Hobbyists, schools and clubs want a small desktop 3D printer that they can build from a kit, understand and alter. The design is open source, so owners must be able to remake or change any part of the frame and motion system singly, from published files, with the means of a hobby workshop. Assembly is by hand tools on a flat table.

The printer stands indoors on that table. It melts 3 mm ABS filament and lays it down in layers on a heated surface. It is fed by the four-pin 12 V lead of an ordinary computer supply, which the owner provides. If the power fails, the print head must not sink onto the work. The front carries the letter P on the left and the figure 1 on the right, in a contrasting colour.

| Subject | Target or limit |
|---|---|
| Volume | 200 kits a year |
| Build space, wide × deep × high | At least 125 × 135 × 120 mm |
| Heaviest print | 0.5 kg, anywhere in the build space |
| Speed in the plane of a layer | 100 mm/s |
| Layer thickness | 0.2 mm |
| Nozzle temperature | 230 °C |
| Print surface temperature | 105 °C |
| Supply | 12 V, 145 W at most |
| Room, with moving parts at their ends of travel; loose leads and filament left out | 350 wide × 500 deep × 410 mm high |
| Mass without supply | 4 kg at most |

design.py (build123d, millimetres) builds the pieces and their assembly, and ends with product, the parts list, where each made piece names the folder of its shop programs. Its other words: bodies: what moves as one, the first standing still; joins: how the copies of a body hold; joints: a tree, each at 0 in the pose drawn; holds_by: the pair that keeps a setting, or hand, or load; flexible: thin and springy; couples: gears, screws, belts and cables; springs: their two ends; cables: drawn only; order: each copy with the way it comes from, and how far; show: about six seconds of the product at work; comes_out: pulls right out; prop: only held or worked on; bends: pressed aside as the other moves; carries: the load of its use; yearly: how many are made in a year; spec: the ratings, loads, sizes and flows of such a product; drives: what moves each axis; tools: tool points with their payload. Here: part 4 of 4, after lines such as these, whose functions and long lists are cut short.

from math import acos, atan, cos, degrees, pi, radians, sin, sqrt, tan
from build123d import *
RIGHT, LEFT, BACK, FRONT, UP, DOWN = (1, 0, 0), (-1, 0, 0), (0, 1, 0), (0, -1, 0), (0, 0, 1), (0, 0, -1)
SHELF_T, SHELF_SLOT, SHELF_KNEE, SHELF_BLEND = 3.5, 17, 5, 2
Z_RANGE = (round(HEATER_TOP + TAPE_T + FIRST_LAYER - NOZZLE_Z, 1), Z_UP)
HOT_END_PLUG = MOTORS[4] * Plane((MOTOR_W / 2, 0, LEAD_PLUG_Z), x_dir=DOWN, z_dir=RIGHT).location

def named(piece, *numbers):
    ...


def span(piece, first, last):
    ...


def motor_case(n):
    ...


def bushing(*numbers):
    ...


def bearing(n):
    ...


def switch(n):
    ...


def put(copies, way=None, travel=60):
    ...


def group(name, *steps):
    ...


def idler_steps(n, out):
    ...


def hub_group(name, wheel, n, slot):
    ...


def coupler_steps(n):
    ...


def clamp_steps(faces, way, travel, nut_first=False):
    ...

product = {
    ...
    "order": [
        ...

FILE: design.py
        group("controller", put("Controller-1"), put(span("Screw terminal", 1, 3), UP), put(span("Stepper driver", 1, 4), UP), put(span("Driver heat sink", 1, 4), UP),
              *(put([f"{use} socket-{n}", f"{use} plug-{n}"], UP) for use in ("Motor", "Sensor") for n in range(1, 6))),
        group("electronics", put("Board holder-1"), put("@controller", UP), put(span("Board screw", 1, 4), UP), put([*named("Small cable clip", 1, 3), "Large cable clip-1"], UP), put(named("Clip screw", 1, 3, 5), UP)),
        put("@right foot"), put(span("Base rod", 1, 2), LEFT), *clamp_steps((1, 7), RIGHT, 40), *clamp_steps((2, 8), LEFT, 260),
        *clamp_steps((3,), LEFT, 230, True), put("@Y drive", LEFT, 230), *clamp_steps((4,), LEFT, 200), *clamp_steps((5, 9), LEFT, 70, True),
        put("@left foot", LEFT), *clamp_steps((6, 10), LEFT, 40), {"put": ["@electronics"], "path": [[0, 0, 17], [6, 0, 0], [0, 140, 0]]}, put("Holder screw-3", LEFT),
        put(span("Column rod", 1, 2), UP), *coupler_steps(1), *coupler_steps(2),
        group("bed", put("Bed-1"), put("Bed heater-1", UP), put(span("Heater screw", 1, 4), UP), put(span("Heater nut", 1, 4), DOWN), put("Bed tape-1", UP), put("Thermal cut-out-1", DOWN), put("Bed lead tie-1", "tied"),
              put(span("Belt anchor", 1, 2), DOWN), put(span("Anchor nut", 1, 2), LEFT, 15), put(span("Anchor screw", 1, 4), UP), put(span("Anchor nut", 3, 4), DOWN)),
        put(span("Y rod", 1, 2), FRONT, 140), put(named("Rod end", 1, 3), FRONT), put(named("Rod end", 2, 4), BACK),
        put("@bed", UP, 240), put(span("Rod end screw", 1, 4), UP), put(span("Rod end nut", 1, 4), DOWN, 15), put("Y belt-1", "wound"),
        hub_group("X pulley", "Pulley-2", 2, BACK),
        group("X motor", put(motor_case(4) + ["Motor rotor-4"]), put("@X pulley", FRONT)),
        group("belt clip", put("Belt clip-1"), put("Jack nut-1", LEFT), put("Jack screw-1", RIGHT)),
        group("carriage", put("X carriage-1"), put(bushing(9), RIGHT), put(bushing(10), LEFT), put(bushing(11), RIGHT), put(span("Carriage tie", 1, 2), "tied"), put("Belt arm-1", BACK),
              put("Arm nut-1", BACK, 8), put("Arm screw-1", FRONT), put("@belt clip", RIGHT), put("Tensioner nut-1", LEFT), put("Tensioner screw-1", RIGHT),
              put("Small cable clip-2", UP), put("Clip screw-2", UP)),
        group("idler end", put("Bridge idler end-1"), put(bushing(5), UP), put(bushing(6), UP), *idler_steps(3, BACK), put("Right ornament-1", FRONT)),
        group("bridge", put("Bridge motor end-1"), put("@X motor", BACK), put(span("Short motor screw", 5, 6), FRONT), put("Large cable clip-2", LEFT), put("Clip screw-6", LEFT),
              put(bushing(7), UP), put(bushing(8), UP), put("Small cable clip-4", UP), put("Clip screw-4", UP), put("Z stop nut-1", BACK), put("Z stop screw-1", UP, 80), put(switch(3), UP), put(span("Switch screw", 5, 6), UP),
              put("Left ornament-1", FRONT), put(span("X rod", 1, 2), RIGHT), put("@carriage", RIGHT, 140), put("@idler end", RIGHT), put("X belt-1", "wound")),
        put(span("Z nut", 1, 2), UP, 100), put("@bridge", UP, 120),  # run down to its lowest, the bridge is the gauge to which the left block's nuts are set and tightened
        hub_group("pinion", "Pinion-1", 3, BACK),
        group("E motor", put(motor_case(5) + ["Motor rotor-5"]), put("@pinion", FRONT)),
        group("idler", put("Idler block-1"), put(bearing(6), LEFT), put("Idler axle-1", BACK), put("Hinge nut-1", FRONT)),
        group("hot end", put("Heater core-1"), put("Ceramic heater-1", DOWN), put("Nozzle-1", DOWN), put("Hot end barrel-1", UP), put("Liner-1", UP), put("Hot end sleeve-1", DOWN), put("Hot end thermistor-1", BACK)),
        group("extruder", put("Extruder body-1"), put(span("Foot nut", 1, 2), UP, 12), put(span("Spring nut", 1, 2), UP), put(span("Barrel nut", 1, 2), FRONT), put(bearing(4), FRONT), put(bearing(5), BACK),
              put("@hot end", DOWN), put("Barrel clamp-1", BACK), put(span("Barrel screw", 1, 2), BACK), put("@idler", RIGHT), put("Hinge screw-1", BACK), put(span("Idler spring", 1, 2), RIGHT), put(span("Spring screw", 1, 2), RIGHT),
              put("Bolt washer-1", FRONT), put("Gear wheel-1", FRONT), put("Drive bolt-1", FRONT, 70), put("Bolt washer-2", BACK), put("Bolt lock nut-1", BACK), put("@E motor", LEFT), put(span("Motor screw", 5, 7), FRONT)),
        {"put": ["@extruder"], "path": [[0, 0, SHELF_T + 1], [0, -60, 0]]}, put(span("Foot screw", 1, 2), DOWN, 30), put(["Hot end socket-1", "Hot end plug-1"], HOT_END_PLUG.z_axis.direction, 10), put("Socket tie-1", "tied"),
        put("Filament-1", UP, 140), put(["Cable wrap-1", "Loop binding-1"], "wound"), put("Supply plug-1", UP),
    ],
    "show": [
        {"move": {"Z": Z_RANGE[0] + 2, "X": -60, "Y": -30}, "seconds": 1.6},
        {"move": {"X": 25, "feed": 150}, "seconds": 0.9}, {"move": {"Y": 15, "feed": 300}, "seconds": 0.8}, {"move": {"X": -60, "feed": 450}, "seconds": 0.9}, {"move": {"Y": -30, "feed": 600}, "seconds": 0.8},
        {"move": {"Z": 0, "X": 0, "Y": 0}, "seconds": 1.4},
    ],
    "spec": {"grams": 3500,  # estimated, without the supply
             "volts": 12, "watts": 145, "hot": {"Ceramic heater-1": 230, "Bed heater-1": 105}},
}
